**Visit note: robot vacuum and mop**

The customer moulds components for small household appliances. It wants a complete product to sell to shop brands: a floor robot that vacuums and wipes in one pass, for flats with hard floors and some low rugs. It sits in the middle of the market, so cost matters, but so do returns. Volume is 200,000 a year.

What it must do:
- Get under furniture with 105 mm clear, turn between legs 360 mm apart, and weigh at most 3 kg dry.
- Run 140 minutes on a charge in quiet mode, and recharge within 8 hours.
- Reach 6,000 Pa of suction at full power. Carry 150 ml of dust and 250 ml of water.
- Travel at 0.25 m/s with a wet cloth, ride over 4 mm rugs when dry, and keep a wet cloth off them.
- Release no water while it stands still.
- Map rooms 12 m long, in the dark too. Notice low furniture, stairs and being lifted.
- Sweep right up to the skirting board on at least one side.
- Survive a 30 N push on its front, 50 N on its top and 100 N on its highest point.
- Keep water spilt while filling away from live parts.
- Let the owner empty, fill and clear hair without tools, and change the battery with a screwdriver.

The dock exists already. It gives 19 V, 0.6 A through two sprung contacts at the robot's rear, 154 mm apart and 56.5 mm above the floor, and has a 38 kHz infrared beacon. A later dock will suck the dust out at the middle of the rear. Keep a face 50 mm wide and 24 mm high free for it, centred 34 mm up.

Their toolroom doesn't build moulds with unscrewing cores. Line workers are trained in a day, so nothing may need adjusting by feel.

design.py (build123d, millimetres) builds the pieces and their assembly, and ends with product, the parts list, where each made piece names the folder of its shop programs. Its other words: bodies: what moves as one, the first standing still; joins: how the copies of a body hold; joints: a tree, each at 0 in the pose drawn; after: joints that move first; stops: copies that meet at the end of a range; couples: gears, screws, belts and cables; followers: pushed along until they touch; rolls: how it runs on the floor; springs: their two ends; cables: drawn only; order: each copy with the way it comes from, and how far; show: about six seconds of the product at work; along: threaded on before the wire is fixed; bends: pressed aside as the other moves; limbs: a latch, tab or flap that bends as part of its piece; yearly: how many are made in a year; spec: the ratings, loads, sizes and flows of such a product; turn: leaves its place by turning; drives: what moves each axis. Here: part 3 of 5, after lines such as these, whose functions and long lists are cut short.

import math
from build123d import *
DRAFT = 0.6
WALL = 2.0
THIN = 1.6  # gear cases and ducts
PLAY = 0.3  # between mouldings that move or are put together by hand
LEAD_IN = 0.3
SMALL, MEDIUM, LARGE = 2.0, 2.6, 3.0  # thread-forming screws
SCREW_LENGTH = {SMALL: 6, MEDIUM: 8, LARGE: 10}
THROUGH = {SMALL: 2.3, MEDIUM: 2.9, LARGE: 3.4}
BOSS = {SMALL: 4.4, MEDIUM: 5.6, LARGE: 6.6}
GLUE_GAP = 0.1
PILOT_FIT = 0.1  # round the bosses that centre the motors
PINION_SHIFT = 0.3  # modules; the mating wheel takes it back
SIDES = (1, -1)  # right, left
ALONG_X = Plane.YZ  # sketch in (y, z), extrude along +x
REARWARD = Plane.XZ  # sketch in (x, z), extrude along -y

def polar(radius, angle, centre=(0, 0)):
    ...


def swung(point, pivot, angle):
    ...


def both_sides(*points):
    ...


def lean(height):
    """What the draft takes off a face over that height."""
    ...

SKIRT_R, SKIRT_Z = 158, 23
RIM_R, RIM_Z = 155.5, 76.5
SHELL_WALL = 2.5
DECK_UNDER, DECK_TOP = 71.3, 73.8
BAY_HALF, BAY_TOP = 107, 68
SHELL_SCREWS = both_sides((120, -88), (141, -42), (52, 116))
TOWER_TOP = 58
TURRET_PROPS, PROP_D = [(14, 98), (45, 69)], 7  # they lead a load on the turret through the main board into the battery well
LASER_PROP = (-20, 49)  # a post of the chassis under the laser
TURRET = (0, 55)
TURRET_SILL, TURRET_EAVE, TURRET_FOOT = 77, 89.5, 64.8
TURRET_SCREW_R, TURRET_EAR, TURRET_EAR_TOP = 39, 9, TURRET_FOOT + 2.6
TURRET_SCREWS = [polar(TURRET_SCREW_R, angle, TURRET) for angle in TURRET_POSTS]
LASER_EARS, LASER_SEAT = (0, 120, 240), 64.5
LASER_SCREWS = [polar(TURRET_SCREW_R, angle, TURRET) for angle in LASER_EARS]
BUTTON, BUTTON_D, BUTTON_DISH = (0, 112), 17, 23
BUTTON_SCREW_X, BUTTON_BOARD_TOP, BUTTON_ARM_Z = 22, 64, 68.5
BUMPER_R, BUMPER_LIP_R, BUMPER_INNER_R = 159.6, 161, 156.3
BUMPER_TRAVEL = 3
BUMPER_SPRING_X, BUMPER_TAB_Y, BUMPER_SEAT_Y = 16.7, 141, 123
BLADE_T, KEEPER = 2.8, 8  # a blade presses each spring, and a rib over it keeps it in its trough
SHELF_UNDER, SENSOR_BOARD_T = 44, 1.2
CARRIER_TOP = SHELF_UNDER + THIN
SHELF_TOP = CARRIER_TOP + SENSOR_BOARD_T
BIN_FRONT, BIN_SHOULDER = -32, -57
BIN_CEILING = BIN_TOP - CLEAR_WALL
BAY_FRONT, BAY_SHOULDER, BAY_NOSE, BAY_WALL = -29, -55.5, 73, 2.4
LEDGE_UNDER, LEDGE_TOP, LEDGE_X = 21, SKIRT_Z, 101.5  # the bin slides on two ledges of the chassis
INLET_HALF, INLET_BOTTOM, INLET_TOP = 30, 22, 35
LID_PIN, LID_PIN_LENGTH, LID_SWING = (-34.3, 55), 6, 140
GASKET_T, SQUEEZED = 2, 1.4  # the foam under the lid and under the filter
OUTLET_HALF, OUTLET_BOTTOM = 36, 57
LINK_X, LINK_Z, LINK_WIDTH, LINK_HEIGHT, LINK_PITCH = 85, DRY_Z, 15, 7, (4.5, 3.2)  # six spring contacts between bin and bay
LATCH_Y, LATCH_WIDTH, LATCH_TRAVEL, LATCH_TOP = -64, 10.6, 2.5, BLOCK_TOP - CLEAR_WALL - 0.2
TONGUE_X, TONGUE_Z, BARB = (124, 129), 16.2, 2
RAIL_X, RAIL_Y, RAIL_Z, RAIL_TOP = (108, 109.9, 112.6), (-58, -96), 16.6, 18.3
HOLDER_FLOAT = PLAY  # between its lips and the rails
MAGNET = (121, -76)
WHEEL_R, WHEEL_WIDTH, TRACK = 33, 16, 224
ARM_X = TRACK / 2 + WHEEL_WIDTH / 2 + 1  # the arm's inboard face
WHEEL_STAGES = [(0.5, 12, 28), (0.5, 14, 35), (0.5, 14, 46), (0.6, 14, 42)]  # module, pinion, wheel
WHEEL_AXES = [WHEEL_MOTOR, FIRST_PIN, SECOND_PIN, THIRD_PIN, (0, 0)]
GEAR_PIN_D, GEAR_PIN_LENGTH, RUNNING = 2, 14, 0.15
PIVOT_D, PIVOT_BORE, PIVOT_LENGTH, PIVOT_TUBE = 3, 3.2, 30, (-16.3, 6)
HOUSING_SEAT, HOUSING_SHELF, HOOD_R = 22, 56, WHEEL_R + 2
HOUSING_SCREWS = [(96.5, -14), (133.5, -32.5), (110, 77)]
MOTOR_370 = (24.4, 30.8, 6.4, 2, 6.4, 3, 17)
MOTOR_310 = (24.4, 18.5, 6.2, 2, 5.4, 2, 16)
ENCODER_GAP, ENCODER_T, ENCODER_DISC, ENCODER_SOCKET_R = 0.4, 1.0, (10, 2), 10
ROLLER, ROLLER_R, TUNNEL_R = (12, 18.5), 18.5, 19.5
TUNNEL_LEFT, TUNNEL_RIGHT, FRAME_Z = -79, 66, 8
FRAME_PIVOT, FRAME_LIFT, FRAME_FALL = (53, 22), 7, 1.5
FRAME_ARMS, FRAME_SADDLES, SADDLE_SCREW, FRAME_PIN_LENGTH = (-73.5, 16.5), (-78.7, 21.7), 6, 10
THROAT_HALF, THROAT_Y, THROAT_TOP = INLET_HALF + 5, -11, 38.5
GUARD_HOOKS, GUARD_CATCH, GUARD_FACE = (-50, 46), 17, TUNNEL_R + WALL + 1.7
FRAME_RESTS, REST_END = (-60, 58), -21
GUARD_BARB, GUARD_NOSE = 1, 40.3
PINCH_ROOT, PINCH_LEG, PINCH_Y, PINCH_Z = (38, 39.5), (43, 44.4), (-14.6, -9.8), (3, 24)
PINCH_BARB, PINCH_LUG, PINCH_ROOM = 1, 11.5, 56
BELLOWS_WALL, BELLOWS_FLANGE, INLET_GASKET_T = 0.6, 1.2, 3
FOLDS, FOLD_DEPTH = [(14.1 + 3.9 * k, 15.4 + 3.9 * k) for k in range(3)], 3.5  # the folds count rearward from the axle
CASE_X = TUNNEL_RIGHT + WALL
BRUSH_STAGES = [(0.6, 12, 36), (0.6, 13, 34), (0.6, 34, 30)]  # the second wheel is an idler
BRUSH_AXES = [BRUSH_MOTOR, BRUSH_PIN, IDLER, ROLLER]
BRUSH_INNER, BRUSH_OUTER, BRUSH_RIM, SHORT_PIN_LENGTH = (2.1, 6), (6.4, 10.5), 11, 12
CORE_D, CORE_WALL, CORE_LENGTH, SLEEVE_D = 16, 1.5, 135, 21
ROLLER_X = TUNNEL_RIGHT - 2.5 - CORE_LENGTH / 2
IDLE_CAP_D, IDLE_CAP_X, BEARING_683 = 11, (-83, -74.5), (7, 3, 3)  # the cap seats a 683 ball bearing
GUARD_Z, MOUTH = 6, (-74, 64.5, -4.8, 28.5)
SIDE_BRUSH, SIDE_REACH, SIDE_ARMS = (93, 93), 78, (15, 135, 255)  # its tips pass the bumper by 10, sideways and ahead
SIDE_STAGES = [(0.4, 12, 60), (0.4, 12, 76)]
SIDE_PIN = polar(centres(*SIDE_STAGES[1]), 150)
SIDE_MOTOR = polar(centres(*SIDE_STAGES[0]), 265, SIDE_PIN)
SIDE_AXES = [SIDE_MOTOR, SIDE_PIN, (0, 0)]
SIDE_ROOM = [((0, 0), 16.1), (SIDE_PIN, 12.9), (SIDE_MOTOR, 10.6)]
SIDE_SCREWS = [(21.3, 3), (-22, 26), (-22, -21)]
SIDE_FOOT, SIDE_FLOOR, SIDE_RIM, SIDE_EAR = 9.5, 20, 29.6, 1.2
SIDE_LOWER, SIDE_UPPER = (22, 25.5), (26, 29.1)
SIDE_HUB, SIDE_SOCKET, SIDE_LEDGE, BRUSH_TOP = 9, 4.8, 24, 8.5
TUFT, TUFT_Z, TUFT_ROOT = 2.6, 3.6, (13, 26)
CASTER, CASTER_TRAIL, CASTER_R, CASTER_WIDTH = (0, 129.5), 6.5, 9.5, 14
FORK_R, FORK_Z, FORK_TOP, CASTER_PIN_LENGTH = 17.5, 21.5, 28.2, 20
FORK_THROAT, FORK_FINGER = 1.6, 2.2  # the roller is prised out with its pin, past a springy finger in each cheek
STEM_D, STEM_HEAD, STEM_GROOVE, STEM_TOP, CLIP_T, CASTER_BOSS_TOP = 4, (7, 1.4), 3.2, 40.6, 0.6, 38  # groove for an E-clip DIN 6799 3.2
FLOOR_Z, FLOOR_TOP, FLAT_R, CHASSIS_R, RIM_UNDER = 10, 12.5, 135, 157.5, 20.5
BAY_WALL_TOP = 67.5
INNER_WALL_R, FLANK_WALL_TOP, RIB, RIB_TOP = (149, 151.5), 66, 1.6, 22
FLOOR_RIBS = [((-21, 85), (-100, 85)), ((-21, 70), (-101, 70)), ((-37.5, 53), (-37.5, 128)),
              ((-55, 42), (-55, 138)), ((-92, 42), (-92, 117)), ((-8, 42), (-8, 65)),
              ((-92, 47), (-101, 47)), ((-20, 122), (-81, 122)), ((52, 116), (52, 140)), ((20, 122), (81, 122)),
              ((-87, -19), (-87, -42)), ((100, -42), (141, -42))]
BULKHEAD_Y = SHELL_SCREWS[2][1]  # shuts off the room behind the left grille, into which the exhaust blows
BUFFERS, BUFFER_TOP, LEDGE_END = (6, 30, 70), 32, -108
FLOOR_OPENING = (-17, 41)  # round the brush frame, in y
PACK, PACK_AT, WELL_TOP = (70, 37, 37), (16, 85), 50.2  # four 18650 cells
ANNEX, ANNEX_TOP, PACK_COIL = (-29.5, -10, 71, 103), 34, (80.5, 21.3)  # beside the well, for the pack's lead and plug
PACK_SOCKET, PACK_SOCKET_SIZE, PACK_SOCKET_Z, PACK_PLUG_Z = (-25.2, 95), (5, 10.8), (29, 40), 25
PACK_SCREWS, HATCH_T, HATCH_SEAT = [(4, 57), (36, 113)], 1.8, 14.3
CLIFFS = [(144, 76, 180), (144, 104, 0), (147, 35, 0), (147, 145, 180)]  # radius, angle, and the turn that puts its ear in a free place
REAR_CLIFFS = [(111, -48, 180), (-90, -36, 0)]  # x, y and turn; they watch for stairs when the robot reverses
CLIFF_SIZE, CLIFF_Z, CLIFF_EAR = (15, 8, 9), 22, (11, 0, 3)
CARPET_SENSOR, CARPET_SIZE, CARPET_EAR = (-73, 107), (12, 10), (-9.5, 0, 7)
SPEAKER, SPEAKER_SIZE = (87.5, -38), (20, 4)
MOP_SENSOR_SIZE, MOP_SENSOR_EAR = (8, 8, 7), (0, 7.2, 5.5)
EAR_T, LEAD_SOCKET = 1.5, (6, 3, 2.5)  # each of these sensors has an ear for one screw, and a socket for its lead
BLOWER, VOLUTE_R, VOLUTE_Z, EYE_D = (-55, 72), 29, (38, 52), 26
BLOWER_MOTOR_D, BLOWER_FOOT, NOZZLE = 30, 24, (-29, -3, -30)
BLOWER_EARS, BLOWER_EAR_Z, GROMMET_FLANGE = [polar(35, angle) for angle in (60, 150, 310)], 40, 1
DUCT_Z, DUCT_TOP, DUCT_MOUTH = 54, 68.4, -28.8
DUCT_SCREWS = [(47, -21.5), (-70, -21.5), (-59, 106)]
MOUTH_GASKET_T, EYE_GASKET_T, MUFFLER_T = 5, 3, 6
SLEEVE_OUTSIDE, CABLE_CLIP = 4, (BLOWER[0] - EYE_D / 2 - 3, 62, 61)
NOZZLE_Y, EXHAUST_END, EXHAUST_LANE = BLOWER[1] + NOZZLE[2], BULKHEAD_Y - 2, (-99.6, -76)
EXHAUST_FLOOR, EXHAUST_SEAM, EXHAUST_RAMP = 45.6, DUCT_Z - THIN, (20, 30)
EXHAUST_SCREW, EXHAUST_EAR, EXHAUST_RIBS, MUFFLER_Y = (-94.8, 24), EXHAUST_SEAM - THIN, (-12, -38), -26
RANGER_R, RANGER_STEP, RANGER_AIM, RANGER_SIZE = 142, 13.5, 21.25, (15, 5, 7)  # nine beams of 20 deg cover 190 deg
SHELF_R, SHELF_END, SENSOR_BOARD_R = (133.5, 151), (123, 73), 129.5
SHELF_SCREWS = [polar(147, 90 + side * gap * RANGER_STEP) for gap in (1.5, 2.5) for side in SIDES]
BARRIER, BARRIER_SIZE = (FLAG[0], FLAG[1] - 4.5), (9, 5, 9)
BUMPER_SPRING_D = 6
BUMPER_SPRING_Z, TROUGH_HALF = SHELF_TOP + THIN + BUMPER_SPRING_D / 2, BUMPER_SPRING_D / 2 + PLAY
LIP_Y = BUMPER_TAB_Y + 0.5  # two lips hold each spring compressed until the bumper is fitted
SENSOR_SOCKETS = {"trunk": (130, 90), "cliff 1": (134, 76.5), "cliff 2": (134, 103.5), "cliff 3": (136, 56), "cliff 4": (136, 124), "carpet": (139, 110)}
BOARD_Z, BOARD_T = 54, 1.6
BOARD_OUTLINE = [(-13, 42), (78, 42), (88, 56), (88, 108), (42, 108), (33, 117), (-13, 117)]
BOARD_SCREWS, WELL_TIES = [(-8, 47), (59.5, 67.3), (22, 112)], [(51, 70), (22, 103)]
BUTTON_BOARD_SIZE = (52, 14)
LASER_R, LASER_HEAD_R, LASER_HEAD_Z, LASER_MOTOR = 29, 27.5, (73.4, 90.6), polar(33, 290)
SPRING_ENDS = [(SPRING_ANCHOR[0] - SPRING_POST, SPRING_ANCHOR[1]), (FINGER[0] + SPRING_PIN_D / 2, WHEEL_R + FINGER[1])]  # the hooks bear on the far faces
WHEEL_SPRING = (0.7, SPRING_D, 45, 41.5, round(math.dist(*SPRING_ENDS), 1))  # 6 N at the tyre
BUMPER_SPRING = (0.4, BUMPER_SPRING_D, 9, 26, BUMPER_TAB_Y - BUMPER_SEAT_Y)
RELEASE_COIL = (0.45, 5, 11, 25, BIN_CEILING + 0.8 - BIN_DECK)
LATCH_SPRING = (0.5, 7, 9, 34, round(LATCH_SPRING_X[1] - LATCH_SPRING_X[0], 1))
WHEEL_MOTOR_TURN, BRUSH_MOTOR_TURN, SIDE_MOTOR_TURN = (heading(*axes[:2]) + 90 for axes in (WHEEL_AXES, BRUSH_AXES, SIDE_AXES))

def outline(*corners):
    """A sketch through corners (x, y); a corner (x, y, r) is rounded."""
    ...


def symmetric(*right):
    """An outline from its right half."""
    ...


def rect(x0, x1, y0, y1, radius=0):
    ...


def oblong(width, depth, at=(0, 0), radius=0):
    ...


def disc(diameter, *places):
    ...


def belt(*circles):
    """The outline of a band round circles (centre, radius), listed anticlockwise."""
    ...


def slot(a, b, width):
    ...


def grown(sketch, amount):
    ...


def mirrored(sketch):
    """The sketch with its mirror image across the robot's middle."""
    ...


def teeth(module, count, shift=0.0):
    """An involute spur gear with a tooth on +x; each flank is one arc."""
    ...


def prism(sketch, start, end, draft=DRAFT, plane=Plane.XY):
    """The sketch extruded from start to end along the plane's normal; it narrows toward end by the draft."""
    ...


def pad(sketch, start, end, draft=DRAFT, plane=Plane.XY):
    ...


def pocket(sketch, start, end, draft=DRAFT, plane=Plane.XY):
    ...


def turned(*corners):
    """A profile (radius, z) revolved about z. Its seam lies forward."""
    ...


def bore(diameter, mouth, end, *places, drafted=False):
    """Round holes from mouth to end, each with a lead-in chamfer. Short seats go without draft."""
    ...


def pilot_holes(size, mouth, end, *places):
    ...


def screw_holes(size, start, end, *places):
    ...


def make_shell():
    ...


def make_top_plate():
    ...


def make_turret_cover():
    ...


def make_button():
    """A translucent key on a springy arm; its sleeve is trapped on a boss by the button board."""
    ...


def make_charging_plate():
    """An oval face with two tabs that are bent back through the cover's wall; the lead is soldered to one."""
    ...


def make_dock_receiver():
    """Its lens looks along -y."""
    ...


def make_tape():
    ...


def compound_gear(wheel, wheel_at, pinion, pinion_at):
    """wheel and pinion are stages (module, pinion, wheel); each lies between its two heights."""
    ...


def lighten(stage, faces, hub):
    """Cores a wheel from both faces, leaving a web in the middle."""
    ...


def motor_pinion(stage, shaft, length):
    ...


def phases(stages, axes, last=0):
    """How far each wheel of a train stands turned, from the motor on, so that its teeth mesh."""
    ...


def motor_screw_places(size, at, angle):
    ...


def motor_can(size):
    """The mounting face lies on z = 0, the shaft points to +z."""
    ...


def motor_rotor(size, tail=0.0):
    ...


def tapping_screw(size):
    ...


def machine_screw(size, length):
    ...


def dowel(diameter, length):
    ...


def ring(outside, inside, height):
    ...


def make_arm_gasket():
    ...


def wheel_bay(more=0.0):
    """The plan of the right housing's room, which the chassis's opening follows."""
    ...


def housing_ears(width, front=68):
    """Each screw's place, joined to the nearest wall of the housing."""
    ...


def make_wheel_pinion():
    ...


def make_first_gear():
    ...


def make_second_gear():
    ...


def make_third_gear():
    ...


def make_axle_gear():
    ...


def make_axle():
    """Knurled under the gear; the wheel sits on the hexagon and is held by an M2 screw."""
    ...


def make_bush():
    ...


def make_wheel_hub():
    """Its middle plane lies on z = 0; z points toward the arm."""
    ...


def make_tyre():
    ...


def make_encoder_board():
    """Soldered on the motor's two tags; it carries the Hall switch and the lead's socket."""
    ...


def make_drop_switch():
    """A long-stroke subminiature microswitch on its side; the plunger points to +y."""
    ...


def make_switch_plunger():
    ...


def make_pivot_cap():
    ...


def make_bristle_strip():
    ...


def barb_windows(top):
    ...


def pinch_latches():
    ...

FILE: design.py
def make_guard():
    (y, _), (left, right, rear, front) = ROLLER, MOUTH
    face, ramp, top = GUARD_FACE, GUARD_CATCH + 0.1, GUARD_CATCH + 3.5
    barb = [(0, ramp), (-GUARD_BARB, ramp), (-GUARD_BARB, ramp + 0.6)]
    with BuildPart() as guard:
        pad(rect(IDLE_CAP_X[0] - 2.4, CASE_X - 0.5, y - face - 3, y + face + 3, 3), FRAME_Z, GUARD_Z, 0)
        chamfer(guard.edges().group_by(Axis.Z)[0], 0.8)
        # a nose rides up over the edges of rugs
        heel, rise = y + face + 2.2, GUARD_NOSE - (y + face + 2.2)
        nose = outline((heel - 1, GUARD_Z), (heel, GUARD_Z), (GUARD_NOSE, GUARD_Z + rise), (GUARD_NOSE, FLOOR_Z + PLAY),
                       (GUARD_NOSE - 1.7, FLOOR_Z + PLAY), (heel + 0.3, FRAME_Z), (heel - 1, FRAME_Z))
        pad(nose, TUNNEL_LEFT, MOUTH[1] - 1, 0, ALONG_X)
        pad(rect(left + 2, right - 2, rear - 1.5, rear + 0.5), GUARD_Z, GUARD_Z - 2, 0)
        pocket(rect(left, right, rear, front, 2), GUARD_Z - 2, FRAME_Z)
        # it hangs on two hooks in front, each over a window that lets the mould form its barb, and swings off them when the latches are pinched
        for x in GUARD_HOOKS:
            hook = outline(*[(y + face + out, z) for out, z in ((0, FRAME_Z), *barb, (0.2, top), (1.1, top), (1.4, FRAME_Z))])
            add(prism(hook, x - 6, x + 6, 0, ALONG_X) & prism(oblong(10, 100, (x, y)), FRAME_Z, top))
        add(barb_windows(ramp), mode=Mode.SUBTRACT)
        pocket(mirrored(rect(PINCH_ROOT[1] - 0.5, PINCH_ROOM, -20, PINCH_Y[1] + 1.2)), GUARD_Z, FRAME_Z, 0)
        add(pinch_latches())
        # a saddle and an end rib hold the roller's idle cap
        pad(rect(TUNNEL_LEFT - WALL, TUNNEL_LEFT, y - 4, y + 4), FRAME_Z, ROLLER[1] - IDLE_CAP_D / 2)
        pad(rect(IDLE_CAP_X[0] - 2, IDLE_CAP_X[0] - 0.1, y - 4, y + 4), FRAME_Z, ROLLER[1])
    return guard.part


def make_scraper():
    with BuildPart() as scraper:
        extrude(rect(MOUTH[0] + 2, MOUTH[1] - 2, 0.8, FRAME_Z, 0.5), 1)
    return scraper.part


def inlet_outline(more=0.0):
    return rect(-INLET_HALF - more, INLET_HALF + more, INLET_BOTTOM - more, INLET_TOP + more, 3 + more)


def bellows_room():
    return prism(inlet_outline(), -THROAT_Y - 0.3, 400, 0, REARWARD) + [prism(inlet_outline(FOLD_DEPTH), *fold, 0, REARWARD) for fold in FOLDS]


def make_suction_duct():
    """A thin bellows of soft silicone (30 Shore A), which lets the frame float: bonded with silicone adhesive to the brush housing and buttoned into the bay's wall."""
    front, wall_front, wall_rear = -THROAT_Y - 0.3, -BAY_FRONT - BAY_WALL, -BAY_FRONT
    folds = [(FOLD_DEPTH + BELLOWS_WALL, start - BELLOWS_WALL, end + BELLOWS_WALL) for start, end in FOLDS]
    flanges = [(3.4, front, front + 1.5), (4.5, wall_front - 1.5, wall_front), (4.5, wall_rear, wall_rear + BELLOWS_FLANGE)]
    with BuildPart() as duct:
        for more, start, end in [(BELLOWS_WALL, front, wall_front), (1.5, wall_front, wall_rear), *folds, *flanges]:
            pad(inlet_outline(more), start, end, 0, REARWARD)
        add(bellows_room(), mode=Mode.SUBTRACT)
    return duct.part


def make_inlet_gasket():
    with BuildPart() as gasket:
        extrude(inlet_outline(INLET_GASKET_T + 0.6) - inlet_outline(0.1), INLET_GASKET_T)
    return gasket.part


# ---------------------------------------------------------------- side brush


def side_outline(more=0.0):
    return belt(*[(centre, radius + more) for centre, radius in SIDE_ROOM])


def side_ears():
    return Sketch() + [slot(screw, SIDE_PIN if screw[0] < SIDE_PIN[0] else (0, 0), 6.6) for screw in SIDE_SCREWS]


def side_motor_screws():
    return motor_screw_places(MOTOR_310, SIDE_MOTOR, SIDE_MOTOR_TURN)


def make_side_case():
    floor = SIDE_FLOOR + THIN
    with BuildPart() as case:
        pad(side_outline(THIN), SIDE_RIM, SIDE_FLOOR, 1)
        pad(side_ears(), SIDE_RIM - SIDE_EAR, SIDE_RIM, 0)
        pocket(side_outline(), SIDE_RIM, floor)
        pad(disc(SIDE_HUB + 4), SIDE_FLOOR, SIDE_FOOT)
        pad(disc(SIDE_HUB + 3) + disc(4.2, SIDE_PIN), floor, SIDE_LOWER[0] - 0.1, 0)
        bore(SIDE_HUB + 0.2, SIDE_LOWER[0] - 0.1, SIDE_FOOT, drafted=True)
        bore(GEAR_PIN_D - 0.02, SIDE_LOWER[0] - 0.1, SIDE_FLOOR, SIDE_PIN)
        screw_holes(MEDIUM, SIDE_RIM - SIDE_EAR, SIDE_RIM, *SIDE_SCREWS)
    return case.part


def make_side_cover():
    top = SIDE_RIM + THIN
    with BuildPart() as cover:
        pad(side_outline(THIN) + side_ears(), SIDE_RIM, top, 0)
        pad((side_outline(-0.15) - side_outline(-1.3)) & rect(-3, 30, -30, 30), SIDE_RIM, SIDE_RIM - 1.5, 0)
        pad(disc(4, SIDE_PIN), SIDE_UPPER[1] + 0.15, SIDE_FLOOR + SHORT_PIN_LENGTH + 1.2)
        pad(disc(7), SIDE_RIM, SIDE_RIM - 2, 0)  # steadies the output gear's hub
        pocket(disc(4), top, SIDE_RIM - 0.6, 0)
        bore(GEAR_PIN_D + 0.05, SIDE_UPPER[1] + 0.15, SIDE_FLOOR + SHORT_PIN_LENGTH + 0.2, SIDE_PIN)
        bore(MOTOR_310[2] + PILOT_FIT, top, SIDE_RIM, SIDE_MOTOR)
        pocket(disc(2.3, *side_motor_screws()), SIDE_RIM, top, 0)
        screw_holes(MEDIUM, SIDE_RIM, top, *SIDE_SCREWS)
    return cover.part


def make_side_pinion():
    return motor_pinion(SIDE_STAGES[0], MOTOR_310[3], SIDE_UPPER[1] - SIDE_UPPER[0] + 0.2)


def make_side_gear():
    return compound_gear(SIDE_STAGES[0], SIDE_UPPER, SIDE_STAGES[1], SIDE_LOWER)


def make_side_output():
    """The brush's square peg snaps over the ledge inside its hub."""
    module, _, count = SIDE_STAGES[1]
    with BuildPart() as gear:
        pad(teeth(module, count, -PINION_SHIFT), *SIDE_LOWER, 0)
        lighten(SIDE_STAGES[1], SIDE_LOWER, 6)
        for end in (BRUSH_TOP + 0.1, SIDE_RIM - 0.15):
            pad(disc(SIDE_HUB), SIDE_LOWER[0], end)
        pocket(oblong(SIDE_SOCKET, SIDE_SOCKET), SIDE_LEDGE, BRUSH_TOP, -DRAFT)
        pocket(disc(7.2), SIDE_RIM, SIDE_LEDGE, 0)
    return gear.part


def make_brush_hub():
    half, neck, top = SIDE_SOCKET / 2 - 0.1, SIDE_LEDGE - 8.5, SIDE_LEDGE + 2.6
    with BuildPart() as hub:
        add(turned((0, BRUSH_TOP), (9, BRUSH_TOP), (12, BRUSH_TOP - 1.5), (12.1, TUFT_Z), (10.3, TUFT_Z),
                   (10.2, BRUSH_TOP - 2.6), (8.5, BRUSH_TOP - 1.8), (0, BRUSH_TOP - 1.8)))
        with PolarLocations(0, len(SIDE_ARMS)):
            pad(rect(11, TUFT_ROOT[1], -2.6, 2.6, 0.8), TUFT_Z, TUFT_Z + 3.8)
            pocket(rect(TUFT_ROOT[0], 30, -TUFT / 2, TUFT / 2), TUFT_Z, TUFT_Z + TUFT, 0)
        pad(oblong(SIDE_SOCKET + 0.1, SIDE_SOCKET + 0.1), BRUSH_TOP, neck)
        pocket(disc(2.2), BRUSH_TOP - 2, neck - 1.2)
        for side in SIDES:
            prong = outline(*[(side * y, z) for y, z in ((half, neck), (half, SIDE_LEDGE), (half + 0.7, SIDE_LEDGE + 0.35),
                (half + 0.7, SIDE_LEDGE + 0.8), (half - 0.3, top), (half - 1.1, top), (half - 1.4, neck))])
            add(prism(prong, -3, 3, 0, ALONG_X) & prism(oblong(3.4, 10), neck, top))
    return hub.part


def make_tuft():
    """A bundle of bristles along x, as the floor bends it; free, its tips stand lower."""
    with BuildPart() as tuft:
        pad(rect(*TUFT_ROOT, -TUFT / 2, TUFT / 2), TUFT_Z, TUFT_Z + TUFT, 0)
        for x, width, height, z in ((TUFT_ROOT[1], TUFT, TUFT, TUFT_Z), (SIDE_REACH, 6.5, 1.2, 0)):
            with BuildSketch(Plane.YZ.offset(x)):
                with Locations((0, z + height / 2)):
                    Rectangle(width, height)
        loft()
    return tuft.part


# ---------------------------------------------------------------- caster


def fork_slots():
    """Seen from the side: the pin's seat, open downward through a throat, and the two slits that free the finger ahead of it."""
    y, z, r, throat = -CASTER_TRAIL, CASTER_R, GEAR_PIN_D / 2, FORK_THROAT
    mouth = outline((y - r, z), (y - r, z - 2), (y - r - 0.6, z - 4), (y + r + 0.6, z - 4), (y - r + throat, z - 1.4), (y - r + throat, z - 0.9), (y + r, z - 0.4), (y + r, z))
    slits = [rect(y + 0.3 + k * (1.2 + FORK_FINGER), y + 1.5 + k * (1.2 + FORK_FINGER), low, FORK_Z - 0.5, 0.5) for k, low in ((0, z), (1, 0))]
    return disc(GEAR_PIN_D + 0.05, (y, z)) + mouth + slits


def make_caster_fork():
    cheek = CASTER_WIDTH / 2 + PLAY
    with BuildPart() as fork:
        pad(disc(2 * FORK_R), FORK_Z, FORK_Z + WALL, 0)
        pad(disc(8.6), FORK_Z + WALL, FORK_TOP, 0)
        pad((disc(2 * FORK_R) - disc(2 * (FORK_R - WALL))) & rect(-20, 20, -1, 20), FORK_Z, 7)
        pad(mirrored(rect(cheek, CASTER_PIN_LENGTH / 2, -CASTER_TRAIL - 4.5, 14.6) & disc(2 * FORK_R - 1)), FORK_Z, CASTER_R - 3.5)
        pocket(outline((2, 5.9), (FORK_R + 0.5, 17), (FORK_R + 0.5, 5.9)), -20, 20, 0, ALONG_X)  # a ramp for thresholds
        bore(STEM_D - 0.03, FORK_Z, FORK_TOP)
        # two lugs keep the pin from wandering sideways
        end = CASTER_PIN_LENGTH / 2
        pad(mirrored(rect(end - 0.5, end + 1.5, -CASTER_TRAIL - 4.5, 0.3 - CASTER_TRAIL)), FORK_Z, CASTER_R - 3.5)
        pocket(fork_slots(), -end - 0.1, end + 0.1, 0, ALONG_X)
    return fork.part


def make_caster_roller():
    half = CASTER_WIDTH / 2
    with BuildPart() as roller:
        with BuildSketch(Plane.XZ):
            with BuildLine():
                ThreePointArc((CASTER_R - 1.2, -half), (CASTER_R, 0), (CASTER_R - 1.2, half))
                Polyline((CASTER_R - 1.2, half), (0, half), (0, -half), (CASTER_R - 1.2, -half))
            make_face()
        revolve(axis=Axis.Z)
        for side in SIDES:
            pocket(disc(2 * CASTER_R - 5.4) - disc(5.4), side * half, side * 1)
        bore(GEAR_PIN_D + RUNNING, half, -half)
    return roller.part

def make_caster_stem():
    r, rim, head, groove = STEM_D / 2, STEM_HEAD[0] / 2, FORK_Z - STEM_HEAD[1], CASTER_BOSS_TOP + 0.2
    with BuildPart() as stem:
        add(turned((0, head), (rim, head, 0.3), (rim, FORK_Z), (r, FORK_Z), (r, STEM_TOP - LEAD_IN), (r - LEAD_IN, STEM_TOP), (0, STEM_TOP)))
        pocket(disc(2 * STEM_D) - disc(STEM_GROOVE), groove, groove + CLIP_T + 0.05, 0)
    return stem.part


def make_clip():
    with BuildPart() as clip:
        extrude(disc(7) - disc(STEM_GROOVE) - rect(0, 4, -1.35, 1.35), CLIP_T)
    return clip.part


# ---------------------------------------------------------------- chassis


def pan(inset, top):
    """The chassis's dish, or what lies that far inside its underside."""
    return turned((0, FLOOR_Z + inset), (FLAT_R - inset / 4, FLOOR_Z + inset), (CHASSIS_R - 1.6 * inset, RIM_UNDER + inset / 2.5),
                  (CHASSIS_R - 1.6 * inset, top), (0, top))


def bay_outline(half):
    return symmetric((half, -180), (half, BAY_SHOULDER), (BAY_NOSE, BAY_SHOULDER), (BAY_NOSE, BAY_FRONT))


def well_outline(more=0.0):
    return oblong(PACK[0] + 2.2 + 2 * more, PACK[1] + 1.6 + 2 * more, PACK_AT, 3 + more)


def annex_outline(more=0.0):
    left, right, rear, front = ANNEX
    return rect(left - more, right, rear - more, front + more, 2 + more)


def hatch_ears(width):
    return Sketch() + [slot((x, y), (x, y + math.copysign(9, PACK_AT[1] - y)), width) for x, y in PACK_SCREWS]


def collar(size, place=(0, 0)):
    """A low wall that locates a sensor."""
    return oblong(size[0] + 2.4, size[1] + 2.4, place) - oblong(size[0] + GLUE_GAP, size[1] + GLUE_GAP, place)


def cliff_places():
    front = [Location((*polar(radius, angle), 0), angle - 90 + turn) for radius, angle, turn in CLIFFS]
    return front + [Location((x, y, 0), turn) for x, y, turn in REAR_CLIFFS]


def sensor_ears():
    """Where the ears of the cliff, carpet and mop sensors lie on their bosses."""
    seats = [*[(place * Pos(0, 0, CLIFF_Z), CLIFF_EAR) for place in cliff_places()], (Pos(*CARPET_SENSOR, FLOOR_TOP), CARPET_EAR), (Pos(*MAGNET, LEDGE_TOP), MOP_SENSOR_EAR)]
    return [tuple((seat * Pos(*ear)).position) for seat, ear in seats]


def chassis_posts():
    """Hollow posts (size of screw, top, places) that carry the units."""
    shift = lambda places, by: [(x + by[0], y + by[1]) for x, y in places]
    return [(MEDIUM, BOARD_Z, BOARD_SCREWS), (MEDIUM, DUCT_Z, DUCT_SCREWS), (MEDIUM, SHELF_UNDER, SHELF_SCREWS), (MEDIUM, EXHAUST_EAR, [EXHAUST_SCREW]),
            (LARGE, BLOWER_EAR_Z - GROMMET_FLANGE, shift(BLOWER_EARS, BLOWER)), (MEDIUM, SIDE_RIM - SIDE_EAR, shift(SIDE_SCREWS, SIDE_BRUSH))]


def saddle_screws():
    return [(x, FRAME_PIVOT[0] + way * SADDLE_SCREW) for x in FRAME_SADDLES for way in SIDES]


def make_chassis():
    root, cup, (cliff_length, cliff_width, _) = FLOOR_Z + 1, FORK_R + 1.5, CLIFF_SIZE
    wheel_opening = wheel_bay() & rect(0, 200, -50, 52)
    blocks = [
        prism(well_outline(WALL), root, WELL_TOP + WALL),
        prism(annex_outline(WALL), root, ANNEX_TOP + WALL),
        prism(hatch_ears(13), root, HATCH_SEAT + WALL),
        prism(disc(BOSS[MEDIUM], *PACK_SCREWS), root, HATCH_SEAT + 8.5),
        prism(disc(2 * (cup + WALL), CASTER) + rect(-10, 10, CASTER[1], INNER_WALL_R[0] + 0.5), root, FORK_TOP + 0.05 + WALL),
        prism(disc(STEM_D + 4.4, CASTER), FORK_TOP + 1, CASTER_BOSS_TOP),
        prism(mirrored(grown(wheel_opening, WALL + 0.2)), root, HOUSING_SEAT),
        prism(mirrored(housing_ears(BOSS[LARGE] + 0.3, 76)), root, HOUSING_SEAT),
        prism(disc(10.8, *SHELL_SCREWS[2:]), root, TOWER_TOP),
        prism(disc(10.6, *SHELL_SCREWS[:2]), LEDGE_TOP, TOWER_TOP),
        prism(disc(BOSS[MEDIUM] + 0.2, *saddle_screws()) + [oblong(3.2, 2 * SADDLE_SCREW, (x, FRAME_PIVOT[0])) for x in FRAME_SADDLES], root, FRAME_PIVOT[1]),
        prism(disc(CARPET_SIZE[0] + 3.2, CARPET_SENSOR) + disc(SPEAKER_SIZE[0] + 3, SPEAKER), root, FLOOR_TOP + 3),
        *[prism(disc(BOSS[size] + 0.8 + 2 * lean(top - root), *places), root, top) for size, top, places in chassis_posts()],
        *[prism(oblong(cliff_length + 3.4, cliff_width + 3.4), root, CLIFF_Z + 3).moved(place) for place in cliff_places()],
        *[prism(disc(BOSS[SMALL] + 0.4, (x, y)), LEDGE_TOP if y < BAY_SHOULDER else root, z) for x, y, z in sensor_ears()],
        prism(oblong(11, BAY_WALL, LASER_PROP) + oblong(BAY_WALL, 11, LASER_PROP), root, LASER_SEAT - WALL - 0.1),
    ]
    hollows = [
        prism(well_outline(), FLOOR_Z, WELL_TOP),
        prism(annex_outline(), FLOOR_Z, ANNEX_TOP),
        prism(hatch_ears(9.2), FLOOR_Z, HATCH_SEAT),
        prism(disc(2 * cup, CASTER), FLOOR_Z, FORK_TOP + 0.05),
        prism(mirrored(wheel_opening), FLOOR_Z, HOUSING_SEAT),
        prism(disc(7.2, *SHELL_SCREWS), FLOOR_Z, TOWER_TOP - 2.5),
        *[prism(disc(3.8, *places), FLOOR_Z, top - SCREW_LENGTH[size] - 1) for size, top, places in chassis_posts()],
        *[prism(oblong(cliff_length - 0.4, cliff_width - 0.4), FLOOR_Z, CLIFF_Z - THIN).moved(place) for place in cliff_places()],
    ]
    (rear, front), left, right = FLOOR_OPENING, IDLE_CAP_X[0] - 5, CASE_X + 16
    hoop = disc(2 * INNER_WALL_R[1]) - disc(2 * INNER_WALL_R[0])
    fence = rect(left - 2.7, right + 2.7, rear - 2.7, 25, 5) - rect(left - 0.3, right + 0.3, rear - 0.3, 40, 3) - [rect(x - 3.5, x + 3.5, -30, 0)
        for x in FRAME_RESTS] - rect(-38, 38, -30, 0)
    buffers = mirrored(Sketch() + [rect(x - 1.2, x + 1.2, 0, 160) for x in BUFFERS]) - disc(2 * INNER_WALL_R[0] + 2)
    blocks += [
        prism(hoop & (rect(-160, 160, 113, 160) + rect(-160, 160, BAY_SHOULDER + 1, 45)), root, SHELF_UNDER),
        prism(hoop & (rect(-160, 160, -18, 45) + rect(-160, 0, BULKHEAD_Y + 4.2, 45)), root, FLANK_WALL_TOP),
        prism(rect(SHELL_SCREWS[3][0] + 3.8, -BAY_NOSE - 1, BULKHEAD_Y - BAY_WALL / 2, BULKHEAD_Y + BAY_WALL / 2), root, BAY_WALL_TOP),
        prism(hoop & mirrored(rect(BAY_HALF + 1.5, 160, -160, BAY_SHOULDER + 3)), LEDGE_TOP, SHELF_UNDER),
        prism(fence, root, SHELF_UNDER),
        # buffers on which the bumper's foot bottoms
        prism(buffers & disc(2 * (BUMPER_INNER_R + lean(SKIRT_Z - root)), (0, -BUMPER_TRAVEL)), root, BUFFER_TOP),
        prism(buffers & disc(2 * CHASSIS_R - 4), root, SKIRT_Z),
        # tall posts beside a wall are joined to it
        *[prism(rect(x - 2.9, x + 2.9, BAY_FRONT + 1, y), root, DUCT_Z - 0.5) for x, y in DUCT_SCREWS[:2]],
        *[prism(slot(post, foot, 6.2), root, WELL_TOP + WALL) for post, foot in zip(BOARD_SCREWS[1:], WELL_TIES)],
        *[prism(slot(a, b, RIB), root, RIB_TOP) for a, b in FLOOR_RIBS],
    ]
    with BuildPart() as chassis:
        # the dish, raised at the rear over the mop holder and open for the bin
        add(pan(0, SKIRT_Z))
        add(pan(FLOOR_TOP - FLOOR_Z, SKIRT_Z) - prism(grown(bay_outline(170), BAY_WALL), SKIRT_Z, FLOOR_Z, -DRAFT), mode=Mode.SUBTRACT)
        add([prism(bay_outline(170), LEDGE_UNDER, FLOOR_Z, -DRAFT), prism(bay_outline(LEDGE_X) + rect(-BAY_HALF, BAY_HALF, -170, LEDGE_END),
            LEDGE_UNDER, LEDGE_TOP, 0)], mode=Mode.SUBTRACT)
        bay = bay_outline(BAY_HALF + PLAY)
        pad((grown(bay, BAY_WALL) - bay) & disc(2 * (RIM_R - SHELL_WALL)), LEDGE_TOP, BAY_WALL_TOP)
        # walls and ribs; wells, cups, collars, towers and posts, each hollow from below
        add([block & pan(0.5, DECK_UNDER) for block in blocks])
        add(hollows, mode=Mode.SUBTRACT)
        # openings in the floor
        opening = outline((left, rear, 3), (right, rear, 3), (right, front + 7, 3), (CASE_X - 2, front + 7, 3), (CASE_X - 2, front), (left, front, 3))
        pocket(opening + disc(SIDE_HUB + 4.4, SIDE_BRUSH) + disc(CARPET_SIZE[0] - 2, CARPET_SENSOR)
               + disc(2, SPEAKER, *[polar(5, 60 * k, SPEAKER) for k in range(6)]), FLOOR_Z, FLOOR_TOP + 3, 0)
        seats = [prism(disc(CARPET_SIZE[0] + GLUE_GAP, CARPET_SENSOR) + disc(SPEAKER_SIZE[0] + GLUE_GAP, SPEAKER), FLOOR_TOP + 3, FLOOR_TOP, 0)]
        for place in cliff_places():
            seats += [prism(oblong(cliff_length + GLUE_GAP, cliff_width + GLUE_GAP), CLIFF_Z + 3, CLIFF_Z, 0).moved(place),
                      prism(oblong(cliff_length - 3, cliff_width - 3), CLIFF_Z - THIN, CLIFF_Z, 0).moved(place)]
        # notches for the ducts, the bin's connector, the battery's socket, the holder's tongues and the brush frame's pins
        notches = [
            prism(oblong(2 * INLET_HALF + 4, 8, (0, BAY_FRONT)), INLET_BOTTOM - 1.5, BAY_WALL_TOP, -DRAFT),
            prism(oblong(2 * OUTLET_HALF + 11, 8, (0, BAY_FRONT)), DUCT_Z - 2.5, BAY_WALL_TOP, -DRAFT),
            prism(oblong(LINK_WIDTH, 8, (LINK_X, BAY_SHOULDER)), LINK_Z, BAY_WALL_TOP, -DRAFT),
            prism(rect(EXHAUST_LANE[0] - 0.1, EXHAUST_LANE[1] + 0.1, BULKHEAD_Y - 3, BULKHEAD_Y + 3), EXHAUST_FLOOR, BAY_WALL_TOP, -DRAFT),
            prism(oblong(*(size + GLUE_GAP for size in PACK_SOCKET_SIZE), PACK_SOCKET), ANNEX_TOP, ANNEX_TOP + WALL, 0),
            prism(mirrored(rect(TONGUE_X[0] - LATCH_TRAVEL - 0.2, TONGUE_X[1] + 0.2, BAY_SHOULDER, BAY_SHOULDER + 4)), TONGUE_Z - HOLDER_FLOAT, SKIRT_Z, 0),
            prism(mirrored(rect(RAIL_X[1], RAIL_X[2] + 0.3, RAIL_Y[0] + 0.3, RAIL_Y[1] - 0.3)), LEDGE_UNDER, LEDGE_TOP, 0),
            *[prism(disc(PIVOT_BORE, FRAME_PIVOT), x - 4, x + 4, 0, ALONG_X) for x in FRAME_SADDLES],
        ]
        add(seats + notches, mode=Mode.SUBTRACT)
        # the holder's rails, and the seat of its Hall switch
        rail = mirrored(rect(RAIL_X[0], RAIL_X[1], *RAIL_Y))
        seat = collar(MOP_SENSOR_SIZE, MAGNET)
        add([prism(rail, LEDGE_UNDER, RAIL_TOP, 0), prism(mirrored(rect(RAIL_X[0], RAIL_X[2], *RAIL_Y)), RAIL_Z, RAIL_TOP, 0),
             prism(seat, LEDGE_TOP, LEDGE_TOP + 2, 0)])
        # screw holes and the caster's socket
        for size, top, places in chassis_posts():
            pilot_holes(size, top, top - SCREW_LENGTH[size] + 0.5, *places)
        for x, y, z in sensor_ears():
            pilot_holes(SMALL, z, z - 5.2, (x, y))
        pilot_holes(LARGE, HOUSING_SEAT, HOUSING_SEAT - 8.5, *both_sides(*HOUSING_SCREWS))
        pilot_holes(MEDIUM, FRAME_PIVOT[1], FRAME_PIVOT[1] - 7, *saddle_screws())
        pilot_holes(MEDIUM, HATCH_SEAT, HATCH_SEAT + 7.2, *PACK_SCREWS)
        bore(STEM_D + 0.2, FORK_TOP + 0.05, CASTER_BOSS_TOP, CASTER)
        screw_holes(LARGE, TOWER_TOP - 2.5, TOWER_TOP, *SHELL_SCREWS)
    return chassis.part


def make_battery_cover():
    with BuildPart() as cover:
        pad(well_outline(-0.25) + annex_outline(-0.25), FLOOR_Z, FLOOR_Z + HATCH_T, 0)
        pad(hatch_ears(8.6), FLOOR_Z, FLOOR_Z + 3)
        pad(disc(8.4, *PACK_SCREWS), FLOOR_Z + 3, HATCH_SEAT, 1)
        pocket(disc(5.6, *PACK_SCREWS), FLOOR_Z, HATCH_SEAT - THIN, 1)
        screw_holes(MEDIUM, FLOOR_Z, HATCH_SEAT, *PACK_SCREWS)
    return cover.part


def make_battery():
    """Two by two cells and their protection board in a shrink sleeve."""
    length, width, height = PACK
    with BuildPart() as pack:
        pad(oblong(width, height, (0, height / 2), 9), -length / 2, length / 2, 0, ALONG_X)
        fillet(pack.faces().filter_by(Axis.X).edges(), 1)
    return pack.part


def make_battery_pad():
    with BuildPart() as cushion:
        extrude(oblong(30, 12, radius=2), GASKET_T)
    return cushion.part


def make_battery_socket():
    """Its flange is bonded under the annex's roof."""
    (width, length), (mouth, top) = PACK_SOCKET_SIZE, PACK_SOCKET_Z
    with BuildPart() as body:
        pad(oblong(width, length), mouth, top, 0)
        pad(oblong(width + 2, length + 3), ANNEX_TOP - 1.2, ANNEX_TOP, 0)
        pocket(oblong(width - 1.6, length - 1.6), mouth, mouth + 5, 0)
    return body.part


def make_battery_plug():
    (width, length), (mouth, _) = PACK_SOCKET_SIZE, PACK_SOCKET_Z
    with BuildPart() as plug:
        pad(oblong(width, length), PACK_PLUG_Z, mouth, 0)
        pad(oblong(width - 1.6, length - 1.6), mouth, mouth + 4.8, 0)
    return plug.part


# ---------------------------------------------------------------- blower and air duct


def volute(inset=0.0):
    left, right, end = NOZZLE
    return disc(2 * (VOLUTE_R - inset)) + rect(left + inset + 0.2, right - inset, end, 0)


def make_blower():
    bottom, top = VOLUTE_Z
    with BuildPart() as blower:
        pad(volute(), bottom, top, 0)
        pad(disc(BLOWER_MOTOR_D), bottom, BLOWER_FOOT, 0)
        for ear in BLOWER_EARS:
            pad(slot((0, 0), ear, 9.6) - disc(5.6, ear), BLOWER_EAR_Z, BLOWER_EAR_Z + WALL, 0)
        pocket(volute(1.5), bottom + 1.5, top - 1.5, 0)
        pocket(disc(EYE_D), top - 1.5, top, 0)
        pocket(disc(3.06), BLOWER_FOOT + 2, bottom + 1.5, 0)
        pocket(disc(22), BLOWER_FOOT + 4, bottom - 1.5, 0)
    return blower.part


def make_impeller():
    bottom, top = VOLUTE_Z[0] + 2, VOLUTE_Z[1] - 2
    with BuildPart() as impeller:
        pad(disc(3), BLOWER_FOOT + 2.2, bottom, 0)
        pad(disc(21), BLOWER_FOOT + 4.2, VOLUTE_Z[0] - 1.7, 0)
        pad(disc(46), bottom, bottom + 1.2, 0)
        with PolarLocations(0, 9):
            pad(slot((10, 0), polar(22.3, 35), 1), bottom, top, 0)
        pad(disc(46) - disc(EYE_D), top - 1, top, 0)
    return impeller.part


def make_grommet():
    with BuildPart() as grommet:
        add(ring(8, SLEEVE_OUTSIDE, WALL + 2 * GROMMET_FLANGE))
        pocket(disc(9) - disc(5.6), GROMMET_FLANGE, GROMMET_FLANGE + WALL, 0)
    return grommet.part


def make_grommet_sleeve():
    """The screw clamps this, and not the rubber."""
    height = WALL + 2 * GROMMET_FLANGE
    with BuildPart() as sleeve:
        add(ring(SLEEVE_OUTSIDE, LARGE + 0.2, height))
        pad(disc(7) - disc(LARGE + 0.2), height - 0.3, height, 0)
    return sleeve.part


def make_cable_clip():
    """Along x, hanging from z = 0."""
    with BuildPart() as clip:
        pad(rect(-7, 7, -8, 0) - rect(-6, 6, -7, -1) - rect(6, 7, -2.5, -1), -5, 5, 0, ALONG_X)
    return clip.part


def duct_outline(inset=0.0):
    (x, y), half = BLOWER, EYE_D / 2 + 3
    edge = outline((OUTLET_HALF + 4, DUCT_MOUTH), (OUTLET_HALF + 4, -15, 6), (-14, 5, 20), (x + half, 21, 20), (x + half, y + half, half - 1),
                   (x - half, y + half, half - 1), (x - half, 0, 20), (-OUTLET_HALF - 4, -22), (-OUTLET_HALF - 4, DUCT_MOUTH))
    return grown(edge, -inset) if inset else edge


def make_air_duct():
    floor = DUCT_Z + THIN
    stop_y, stop_z = swung((THROAT_Y + lean(THROAT_TOP - FRAME_Z), THROAT_TOP), FRAME_PIVOT, -FRAME_LIFT)
    with BuildPart() as duct:
        pad(duct_outline(), DUCT_Z, DUCT_TOP)
        for screw, toward in zip(DUCT_SCREWS, ((30, -21.5), (-50, -12), BLOWER)):
            pad(slot(screw, toward, 7), DUCT_Z, floor, 0)
        pocket(duct_outline(THIN), DUCT_TOP, floor)
        pad(oblong(20, 1.6, (-18, stop_y)), DUCT_Z, stop_z)  # the brush frame's upper stop
        pad(oblong(2 * INLET_HALF + 3, 1.8, (0, BAY_FRONT + BAY_WALL / 2)), DUCT_Z, INLET_TOP + 1.5)  # closes the bay's notch over the rubber duct
        pocket(disc(EYE_D, BLOWER), DUCT_Z, floor, 0)
        pocket(outlet_outline(), -DUCT_MOUTH - 3, -DUCT_MOUTH + 1, 0, REARWARD)
        screw_holes(MEDIUM, DUCT_Z, floor, *DUCT_SCREWS)
    return duct.part


def outlet_outline(more=0.0):
    return rect(-OUTLET_HALF - more, OUTLET_HALF + more, OUTLET_BOTTOM - more, BIN_CEILING - 0.7 + more, 2)


def make_duct_cover():
    with BuildPart() as cover:
        pad(duct_outline(), DUCT_TOP, DUCT_TOP + THIN, 0)
        pad(duct_outline(THIN + 0.15) - duct_outline(THIN + 1.35), DUCT_TOP, DUCT_TOP - 1.5, 0)
    return cover.part


def make_mouth_gasket():
    with BuildPart() as gasket:
        extrude(outlet_outline(MOUTH_GASKET_T + 0.1) - outlet_outline(), MOUTH_GASKET_T)
    return gasket.part


def make_eye_gasket():
    return ring(EYE_D + 7, EYE_D, EYE_GASKET_T)


def exhaust_outline(inset=0.0):
    """The duct's plan, run on past both ends; with an inset, the room inside."""
    (left, right), mouth = EXHAUST_LANE, [BLOWER[0] + x for x in (NOZZLE[0] - 0.4, NOZZLE[1] + 0.6)]
    beside = CABLE_CLIP[0] - 1  # the air duct's wall
    plan = outline((mouth[0], 50), (mouth[0], 27, 8), (left, 4, 8), (left, -50), (right, -50), (right, -4), (beside, 4),
                   (beside, 13), (mouth[1], 29, 8), (mouth[1], 50))
    return grown(plan, -inset) if inset else plan


def exhaust_span():
    return prism(rect(-170, 0, EXHAUST_END, NOZZLE_Y - SQUEEZED), FLOOR_TOP, DECK_UNDER, 0)


def exhaust_tray_form(inset=0.0):
    """Its floor climbs from the nozzle over the brush frame."""
    (top, foot), low, high = EXHAUST_RAMP, VOLUTE_Z[0] - 0.2 + inset, EXHAUST_FLOOR + inset
    side = outline((-60, DECK_UNDER), (-60, high), (top + inset / 3, high), (foot + inset / 3, low), (60, low), (60, DECK_UNDER))
    return prism(exhaust_outline(inset), EXHAUST_SEAM, VOLUTE_Z[0] - 1) & prism(side, -170, 0, 0, ALONG_X)


def make_exhaust_tray():
    with BuildPart() as tray:
        add(exhaust_tray_form() & exhaust_span())
        pad(slot(EXHAUST_SCREW, (EXHAUST_SCREW[0] + 7, EXHAUST_SCREW[1] - 5), 7) - exhaust_outline(1), EXHAUST_EAR, EXHAUST_SEAM, 0)
        add(exhaust_tray_form(THIN), mode=Mode.SUBTRACT)
        screw_holes(MEDIUM, EXHAUST_EAR, EXHAUST_SEAM, EXHAUST_SCREW)
    return tray.part


def exhaust_hood_form(inset=0.0):
    plan = exhaust_outline(inset) & rect(-170, CABLE_CLIP[0] - 1 - inset, -170, NOZZLE_Y - 6 - inset)
    return prism(plan, EXHAUST_SEAM, BAY_WALL_TOP - inset)


def make_exhaust_hood():
    """Flat where the air duct lies over it; a lip in the tray's mouth and four ribs locate it for welding."""
    with BuildPart() as hood:
        pad(exhaust_outline() & rect(-170, 0, EXHAUST_END, NOZZLE_Y - SQUEEZED), EXHAUST_SEAM, DUCT_Z, 0)
        add(exhaust_hood_form() & exhaust_span())
        add(exhaust_hood_form(THIN), mode=Mode.SUBTRACT)
        for y in EXHAUST_RIBS:
            pad((rect(*EXHAUST_LANE, y - 0.7, y + 0.7) & exhaust_outline(THIN / 2)) - exhaust_outline(THIN + 2), BAY_WALL_TOP - THIN / 2, EXHAUST_SEAM - 1.5)
        pocket(exhaust_outline() - exhaust_outline(THIN + 0.15), EXHAUST_SEAM, EXHAUST_SEAM - 2, 0)
        pad(exhaust_outline(THIN + 0.15) & rect(-170, 0, NOZZLE_Y - SQUEEZED - THIN, NOZZLE_Y - SQUEEZED), EXHAUST_SEAM, VOLUTE_Z[1] - 1.5, 0)
    return hood.part


def make_nozzle_gasket():
    with BuildPart() as gasket:
        nozzle = rect(NOZZLE[0] + 0.2, NOZZLE[1], *VOLUTE_Z)
        extrude(grown(nozzle, 1) - grown(nozzle, -1.5), GASKET_T)
    return gasket.part


def make_muffler():
    """Reticulated foam of 10 pores an inch, through which the exhaust blows."""
    with BuildPart() as foam:
        extrude(rect(EXHAUST_LANE[0] + THIN, EXHAUST_LANE[1] - THIN, EXHAUST_FLOOR + THIN, BAY_WALL_TOP - THIN + 0.5, 0.5), MUFFLER_T)
    return foam.part


# ---------------------------------------------------------------- sensors and boards


def ranger_places():
    return [Location((*polar(RANGER_R, 90 + k * RANGER_STEP), SHELF_TOP), k * RANGER_AIM) for k in range(-4, 5)]


def shelf_outline(inner):
    return (disc(2 * SHELF_R[1]) - disc(2 * inner)) & rect(-SHELF_END[0], SHELF_END[0], SHELF_END[1], 160)


def troughs(more=0.0):
    x, half = BUMPER_SPRING_X, TROUGH_HALF + 1.5 + more
    return mirrored(rect(x - half, x + half, BUMPER_SEAT_Y - WALL - more, LIP_Y + 1.5 + more, 0.6 + more))


def make_sensor_carrier():
    """It lies under the sensor board, which its two spring troughs locate."""
    x, top = BUMPER_SPRING_X, BUMPER_SPRING_Z + BUMPER_SPRING_D / 2
    with BuildPart() as carrier:
        pad(shelf_outline(SHELF_R[0]) + troughs(0.2), SHELF_UNDER, CARRIER_TOP, 0)
        pad(troughs(), CARRIER_TOP, top)
        room = rect(x - TROUGH_HALF, x + TROUGH_HALF, BUMPER_SEAT_Y - lean(BUMPER_SPRING_D / 2), LIP_Y) + rect(x - BLADE_T / 2 - 0.4, x + BLADE_T / 2 + 0.4, LIP_Y - 1, 150)
        pocket(mirrored(room), top, CARRIER_TOP)
        pad(mirrored(rect(x - 0.7, x + 0.7, BUMPER_SEAT_Y - 1, BUMPER_TAB_Y - BUMPER_TRAVEL - 1)), CARRIER_TOP, top - BUMPER_SPRING_D, 0)
        screw_holes(MEDIUM, SHELF_UNDER, CARRIER_TOP, *SHELF_SCREWS)
    return carrier.part


def make_sensor_board():
    """The range sensors and light barriers are soldered on it, and the front floor sensors plug into it."""
    tab = oblong(2 * (BUMPER_SPRING_X - TROUGH_HALF), 14, polar(SENSOR_SOCKETS["trunk"][0] + 2, 90))
    with BuildPart() as board:
        with BuildSketch():
            add(shelf_outline(SENSOR_BOARD_R) + tab)
            add(troughs(PLAY) + disc(13, *SHELL_SCREWS[4:]) + disc(THROUGH[MEDIUM], *SHELF_SCREWS), mode=Mode.SUBTRACT)
        extrude(amount=SENSOR_BOARD_T)
    return board.part


def sensor_fittings(ear, top):
    """The ear for a sensor's screw, and the socket for its lead."""
    x, y, z = ear
    pad(slot((0, 0), (x, y), BOSS[SMALL]) - disc(THROUGH[SMALL], (x, y)), z, z + EAR_T, 0)
    pocket(oblong(*LEAD_SOCKET[:2]), top, top - LEAD_SOCKET[2], 0)


def make_ranger():
    length, depth, height = RANGER_SIZE
    with BuildPart() as sensor:
        extrude(oblong(length, depth), height)
        pad(disc(4, *both_sides((4.5, 4.6))), 0, -depth / 2 - 0.8, 0, REARWARD)
    return sensor.part


def make_light_barrier():
    length, depth, height = BARRIER_SIZE
    with BuildPart() as barrier:
        extrude(oblong(length, depth), height)
        pocket(oblong(3.2, depth), 2.5, height, 0)
    return barrier.part


def make_cliff_sensor():
    length, width, height = CLIFF_SIZE
    with BuildPart() as sensor:
        extrude(oblong(length, width), height)
        pad(disc(3, *both_sides((3, 0))), 0, -1.2, 0)
        sensor_fittings(CLIFF_EAR, height)
    return sensor.part


def make_carpet_sensor():
    with BuildPart() as sensor:
        extrude(disc(CARPET_SIZE[0]), CARPET_SIZE[1])
        pad(disc(CARPET_SIZE[0] - 2.6), 0, -1.8, 0)
        sensor_fittings(CARPET_EAR, CARPET_SIZE[1])
    return sensor.part


def make_speaker():
    diameter, height = SPEAKER_SIZE
    with BuildPart() as speaker:
        add(turned((0, 1.5), (diameter / 2 - 1.5, 0.5), (diameter / 2 - 1.5, 0), (diameter / 2, 0),
                   (diameter / 2, height - 1), (5, height - 1), (5, height + 1), (0, height + 1)))
    return speaker.part


def make_mop_sensor():
    with BuildPart() as sensor:
        extrude(oblong(*MOP_SENSOR_SIZE[:2]), MOP_SENSOR_SIZE[2])
        sensor_fittings(MOP_SENSOR_EAR, MOP_SENSOR_SIZE[2])
    return sensor.part


def make_spring_connector():
    """The bay's half: its two grooves slide down the wall's notch; six sprung pins point to -y."""
    with BuildPart() as connector:
        pad(rect(-LINK_WIDTH / 2 - 1.5, LINK_WIDTH / 2 + 1.5, -0.6, 5) - mirrored(rect(LINK_WIDTH / 2 - 0.1, LINK_WIDTH, 0.2, BAY_WALL - 0.2)),
            0, LINK_HEIGHT, 0)
        pins = [(column * LINK_PITCH[0], (LINK_HEIGHT + row * LINK_PITCH[1]) / 2) for column in (-1, 0, 1) for row in SIDES]
        pad(disc(1.5, *pins), 0, BAY_SHOULDER - BIN_SHOULDER, 0, REARWARD)
    return connector.part


def make_laser_base():
    foot, top = LASER_SEAT - WALL, LASER_HEAD_Z[0] - 0.4
    with BuildPart() as base:
        pad(disc(2 * LASER_R), foot, top, 0)
        for angle in LASER_EARS:
            ear = polar(TURRET_SCREW_R, angle)
            pad(slot((0, 0), ear, 7) - disc(THROUGH[MEDIUM], ear), foot, LASER_SEAT, 0)
        pad(disc(18, LASER_MOTOR), LASER_SEAT, foot - 11, 0)
        pocket(disc(20.1), top, foot + WALL, 0)
    return base.part


def make_laser_head():
    bottom, top = LASER_HEAD_Z
    with BuildPart() as head:
        add(turned((0, LASER_SEAT + 0.1), (10, LASER_SEAT + 0.1), (10, bottom), (LASER_HEAD_R, bottom), (LASER_HEAD_R, top, 1.5), (0, top)))
        pocket(disc(7, *both_sides((6, (TURRET_SILL + TURRET_EAVE) / 2))), 4 - LASER_HEAD_R, -LASER_HEAD_R, 0, REARWARD)
    return head.part


def make_main_board():
    with BuildPart() as board:
        extrude(outline(*BOARD_OUTLINE) - disc(THROUGH[MEDIUM], *BOARD_SCREWS) - disc(PROP_D + 1.5, *TURRET_PROPS), BOARD_T)
    return board.part


def make_button_board():
    with BuildPart() as board:
        extrude(oblong(*BUTTON_BOARD_SIZE) - disc(THROUGH[MEDIUM], *both_sides((BUTTON_SCREW_X, 0))), BOARD_T)
    return board.part


# ---------------------------------------------------------------- springs and places


def coil(size):
    wire, outside, _, _, fitted = size
    return ring(outside, outside - 2 * wire, fitted)


def make_wheel_spring():
    return coil(WHEEL_SPRING)


def make_bumper_spring():
    return coil(BUMPER_SPRING)


def make_release_spring():
    return coil(RELEASE_COIL)


def make_latch_spring():
    return coil(LATCH_SPRING)


def make_side_felt():
    return ring(SIDE_HUB + 6.4, SIDE_HUB + 0.2, SIDE_FOOT - BRUSH_TOP)


def make_roller_felt():
    return ring(IDLE_CAP_D + 3, PIVOT_D + 0.2, 1)


def make_magnet():
    with BuildPart() as magnet:
        extrude(disc(6), 2)
        chamfer(magnet.edges().filter_by(GeomType.CIRCLE), 0.15)
    return magnet.part


def at(place, z, turn=0):
    return Location((*place, z), turn)


def from_below(place, z):
    return at(place, z) * Rot(180, 0, 0)


def pointing(origin, way):
    return Plane(origin, z_dir=way).location


def on_arm(side, place=(0, 0), z=0, turn=0):
    """A place in the frame of that side's arm."""
    return Plane((side * ARM_X, 0, WHEEL_R), x_dir=(0, 1, 0), z_dir=(side, 0, 0)).location * Location((place[0], side * place[1], z), side * turn)


def on_case(place=(0, 0), z=0, turn=0):
    """A place in the frame of the roller's gear case."""
    return ALONG_X.offset(CASE_X).location * at(place, z, turn)


def on_side(place=(0, 0), z=0, turn=0):
    return at(SIDE_BRUSH, 0) * at(place, z, turn)


def facing_rear(y, z=0, x=0):
    return Pos(x, y, z) * REARWARD.location


if __name__ == "__main__":
    small, medium, large = (tapping_screw(size) for size in (SMALL, MEDIUM, LARGE))
    wheel_turns, brush_turns, side_turns = phases(WHEEL_STAGES, WHEEL_AXES), phases(BRUSH_STAGES, BRUSH_AXES), phases(SIDE_STAGES, SIDE_AXES, SIDE_ARMS[0])
    wheel_can, wheel_rotor, wheel_pinion = motor_can(MOTOR_370), motor_rotor(MOTOR_370, 5), make_wheel_pinion()
    first_gear, second_gear, third_gear, axle_gear = make_first_gear(), make_second_gear(), make_third_gear(), make_axle_gear()
    axle, bush, hub, tyre, arm_gasket = make_axle(), make_bush(), make_wheel_hub(), make_tyre(), make_arm_gasket()
    encoder_board, encoder_disc = make_encoder_board(), ring(ENCODER_DISC[0], MOTOR_370[3] + 0.05, ENCODER_DISC[1])
    drop_switch, plunger, wheel_spring = make_drop_switch(), make_switch_plunger(), make_wheel_spring()

    gear_pin, short_pin, pivot_pin, frame_pin = dowel(GEAR_PIN_D, GEAR_PIN_LENGTH), dowel(GEAR_PIN_D,
        SHORT_PIN_LENGTH), dowel(PIVOT_D, PIVOT_LENGTH), dowel(PIVOT_D, FRAME_PIN_LENGTH)
    m3x5, m25x5, m2x4, m2x6 = machine_screw(3, 5), machine_screw(2.5, 5), machine_screw(2, 4), machine_screw(2, 6)
    pivot_cap, strip, tuft, grommet, grommet_sleeve = make_pivot_cap(), make_bristle_strip(), make_tuft(), make_grommet(), make_grommet_sleeve()
    ranger, barrier, cliff, receiver = make_ranger(), make_light_barrier(), make_cliff_sensor(), make_dock_receiver()
    bumper_spring, release_spring, latch_spring, charging_plate, tape = make_bumper_spring(), make_release_spring(), make_latch_spring(), make_charging_plate(), make_tape()
    hinge_pin = dowel(GEAR_PIN_D, LID_PIN_LENGTH)
    roller = Pos(ROLLER_X, *ROLLER) * Rot(0, 180, 0)  # between its plugs it lies so that the ends of each V lead
    motor_tail, wheel_middle = -MOTOR_370[1], TRACK / 2 - ARM_X
    idle_end = ROLLER_X - CORE_LENGTH / 2
    (spring_y, spring_z), spring_way = SPRING_ENDS[0], (0, *(b - a for a, b in zip(*SPRING_ENDS)))
    assembly = Compound(children=[
        Location() * make_chassis(),  # Chassis-1
        Location() * make_shell(),  # Shell-1
        Location() * make_top_plate(),  # Top plate-1
        *[from_below(place, TOWER_TOP - 2.5) * large for place in SHELL_SCREWS],  # Shell screw
        at(TURRET, 0) * make_turret_cover(),  # Turret cover-1
        *[from_below(place, TURRET_FOOT) * medium for place in TURRET_SCREWS],  # Turret screw
        at(TURRET, 0) * make_laser_base(),  # Laser base-1
        at(TURRET, 0) * make_laser_head(),  # Laser head-1
        *[from_below(place, LASER_SEAT - WALL) * medium for place in LASER_SCREWS],  # Laser screw
        at(BUTTON, 0) * make_button(),  # Button-1
        at(BUTTON, BUTTON_BOARD_TOP - BOARD_T) * make_button_board(),  # Button board-1
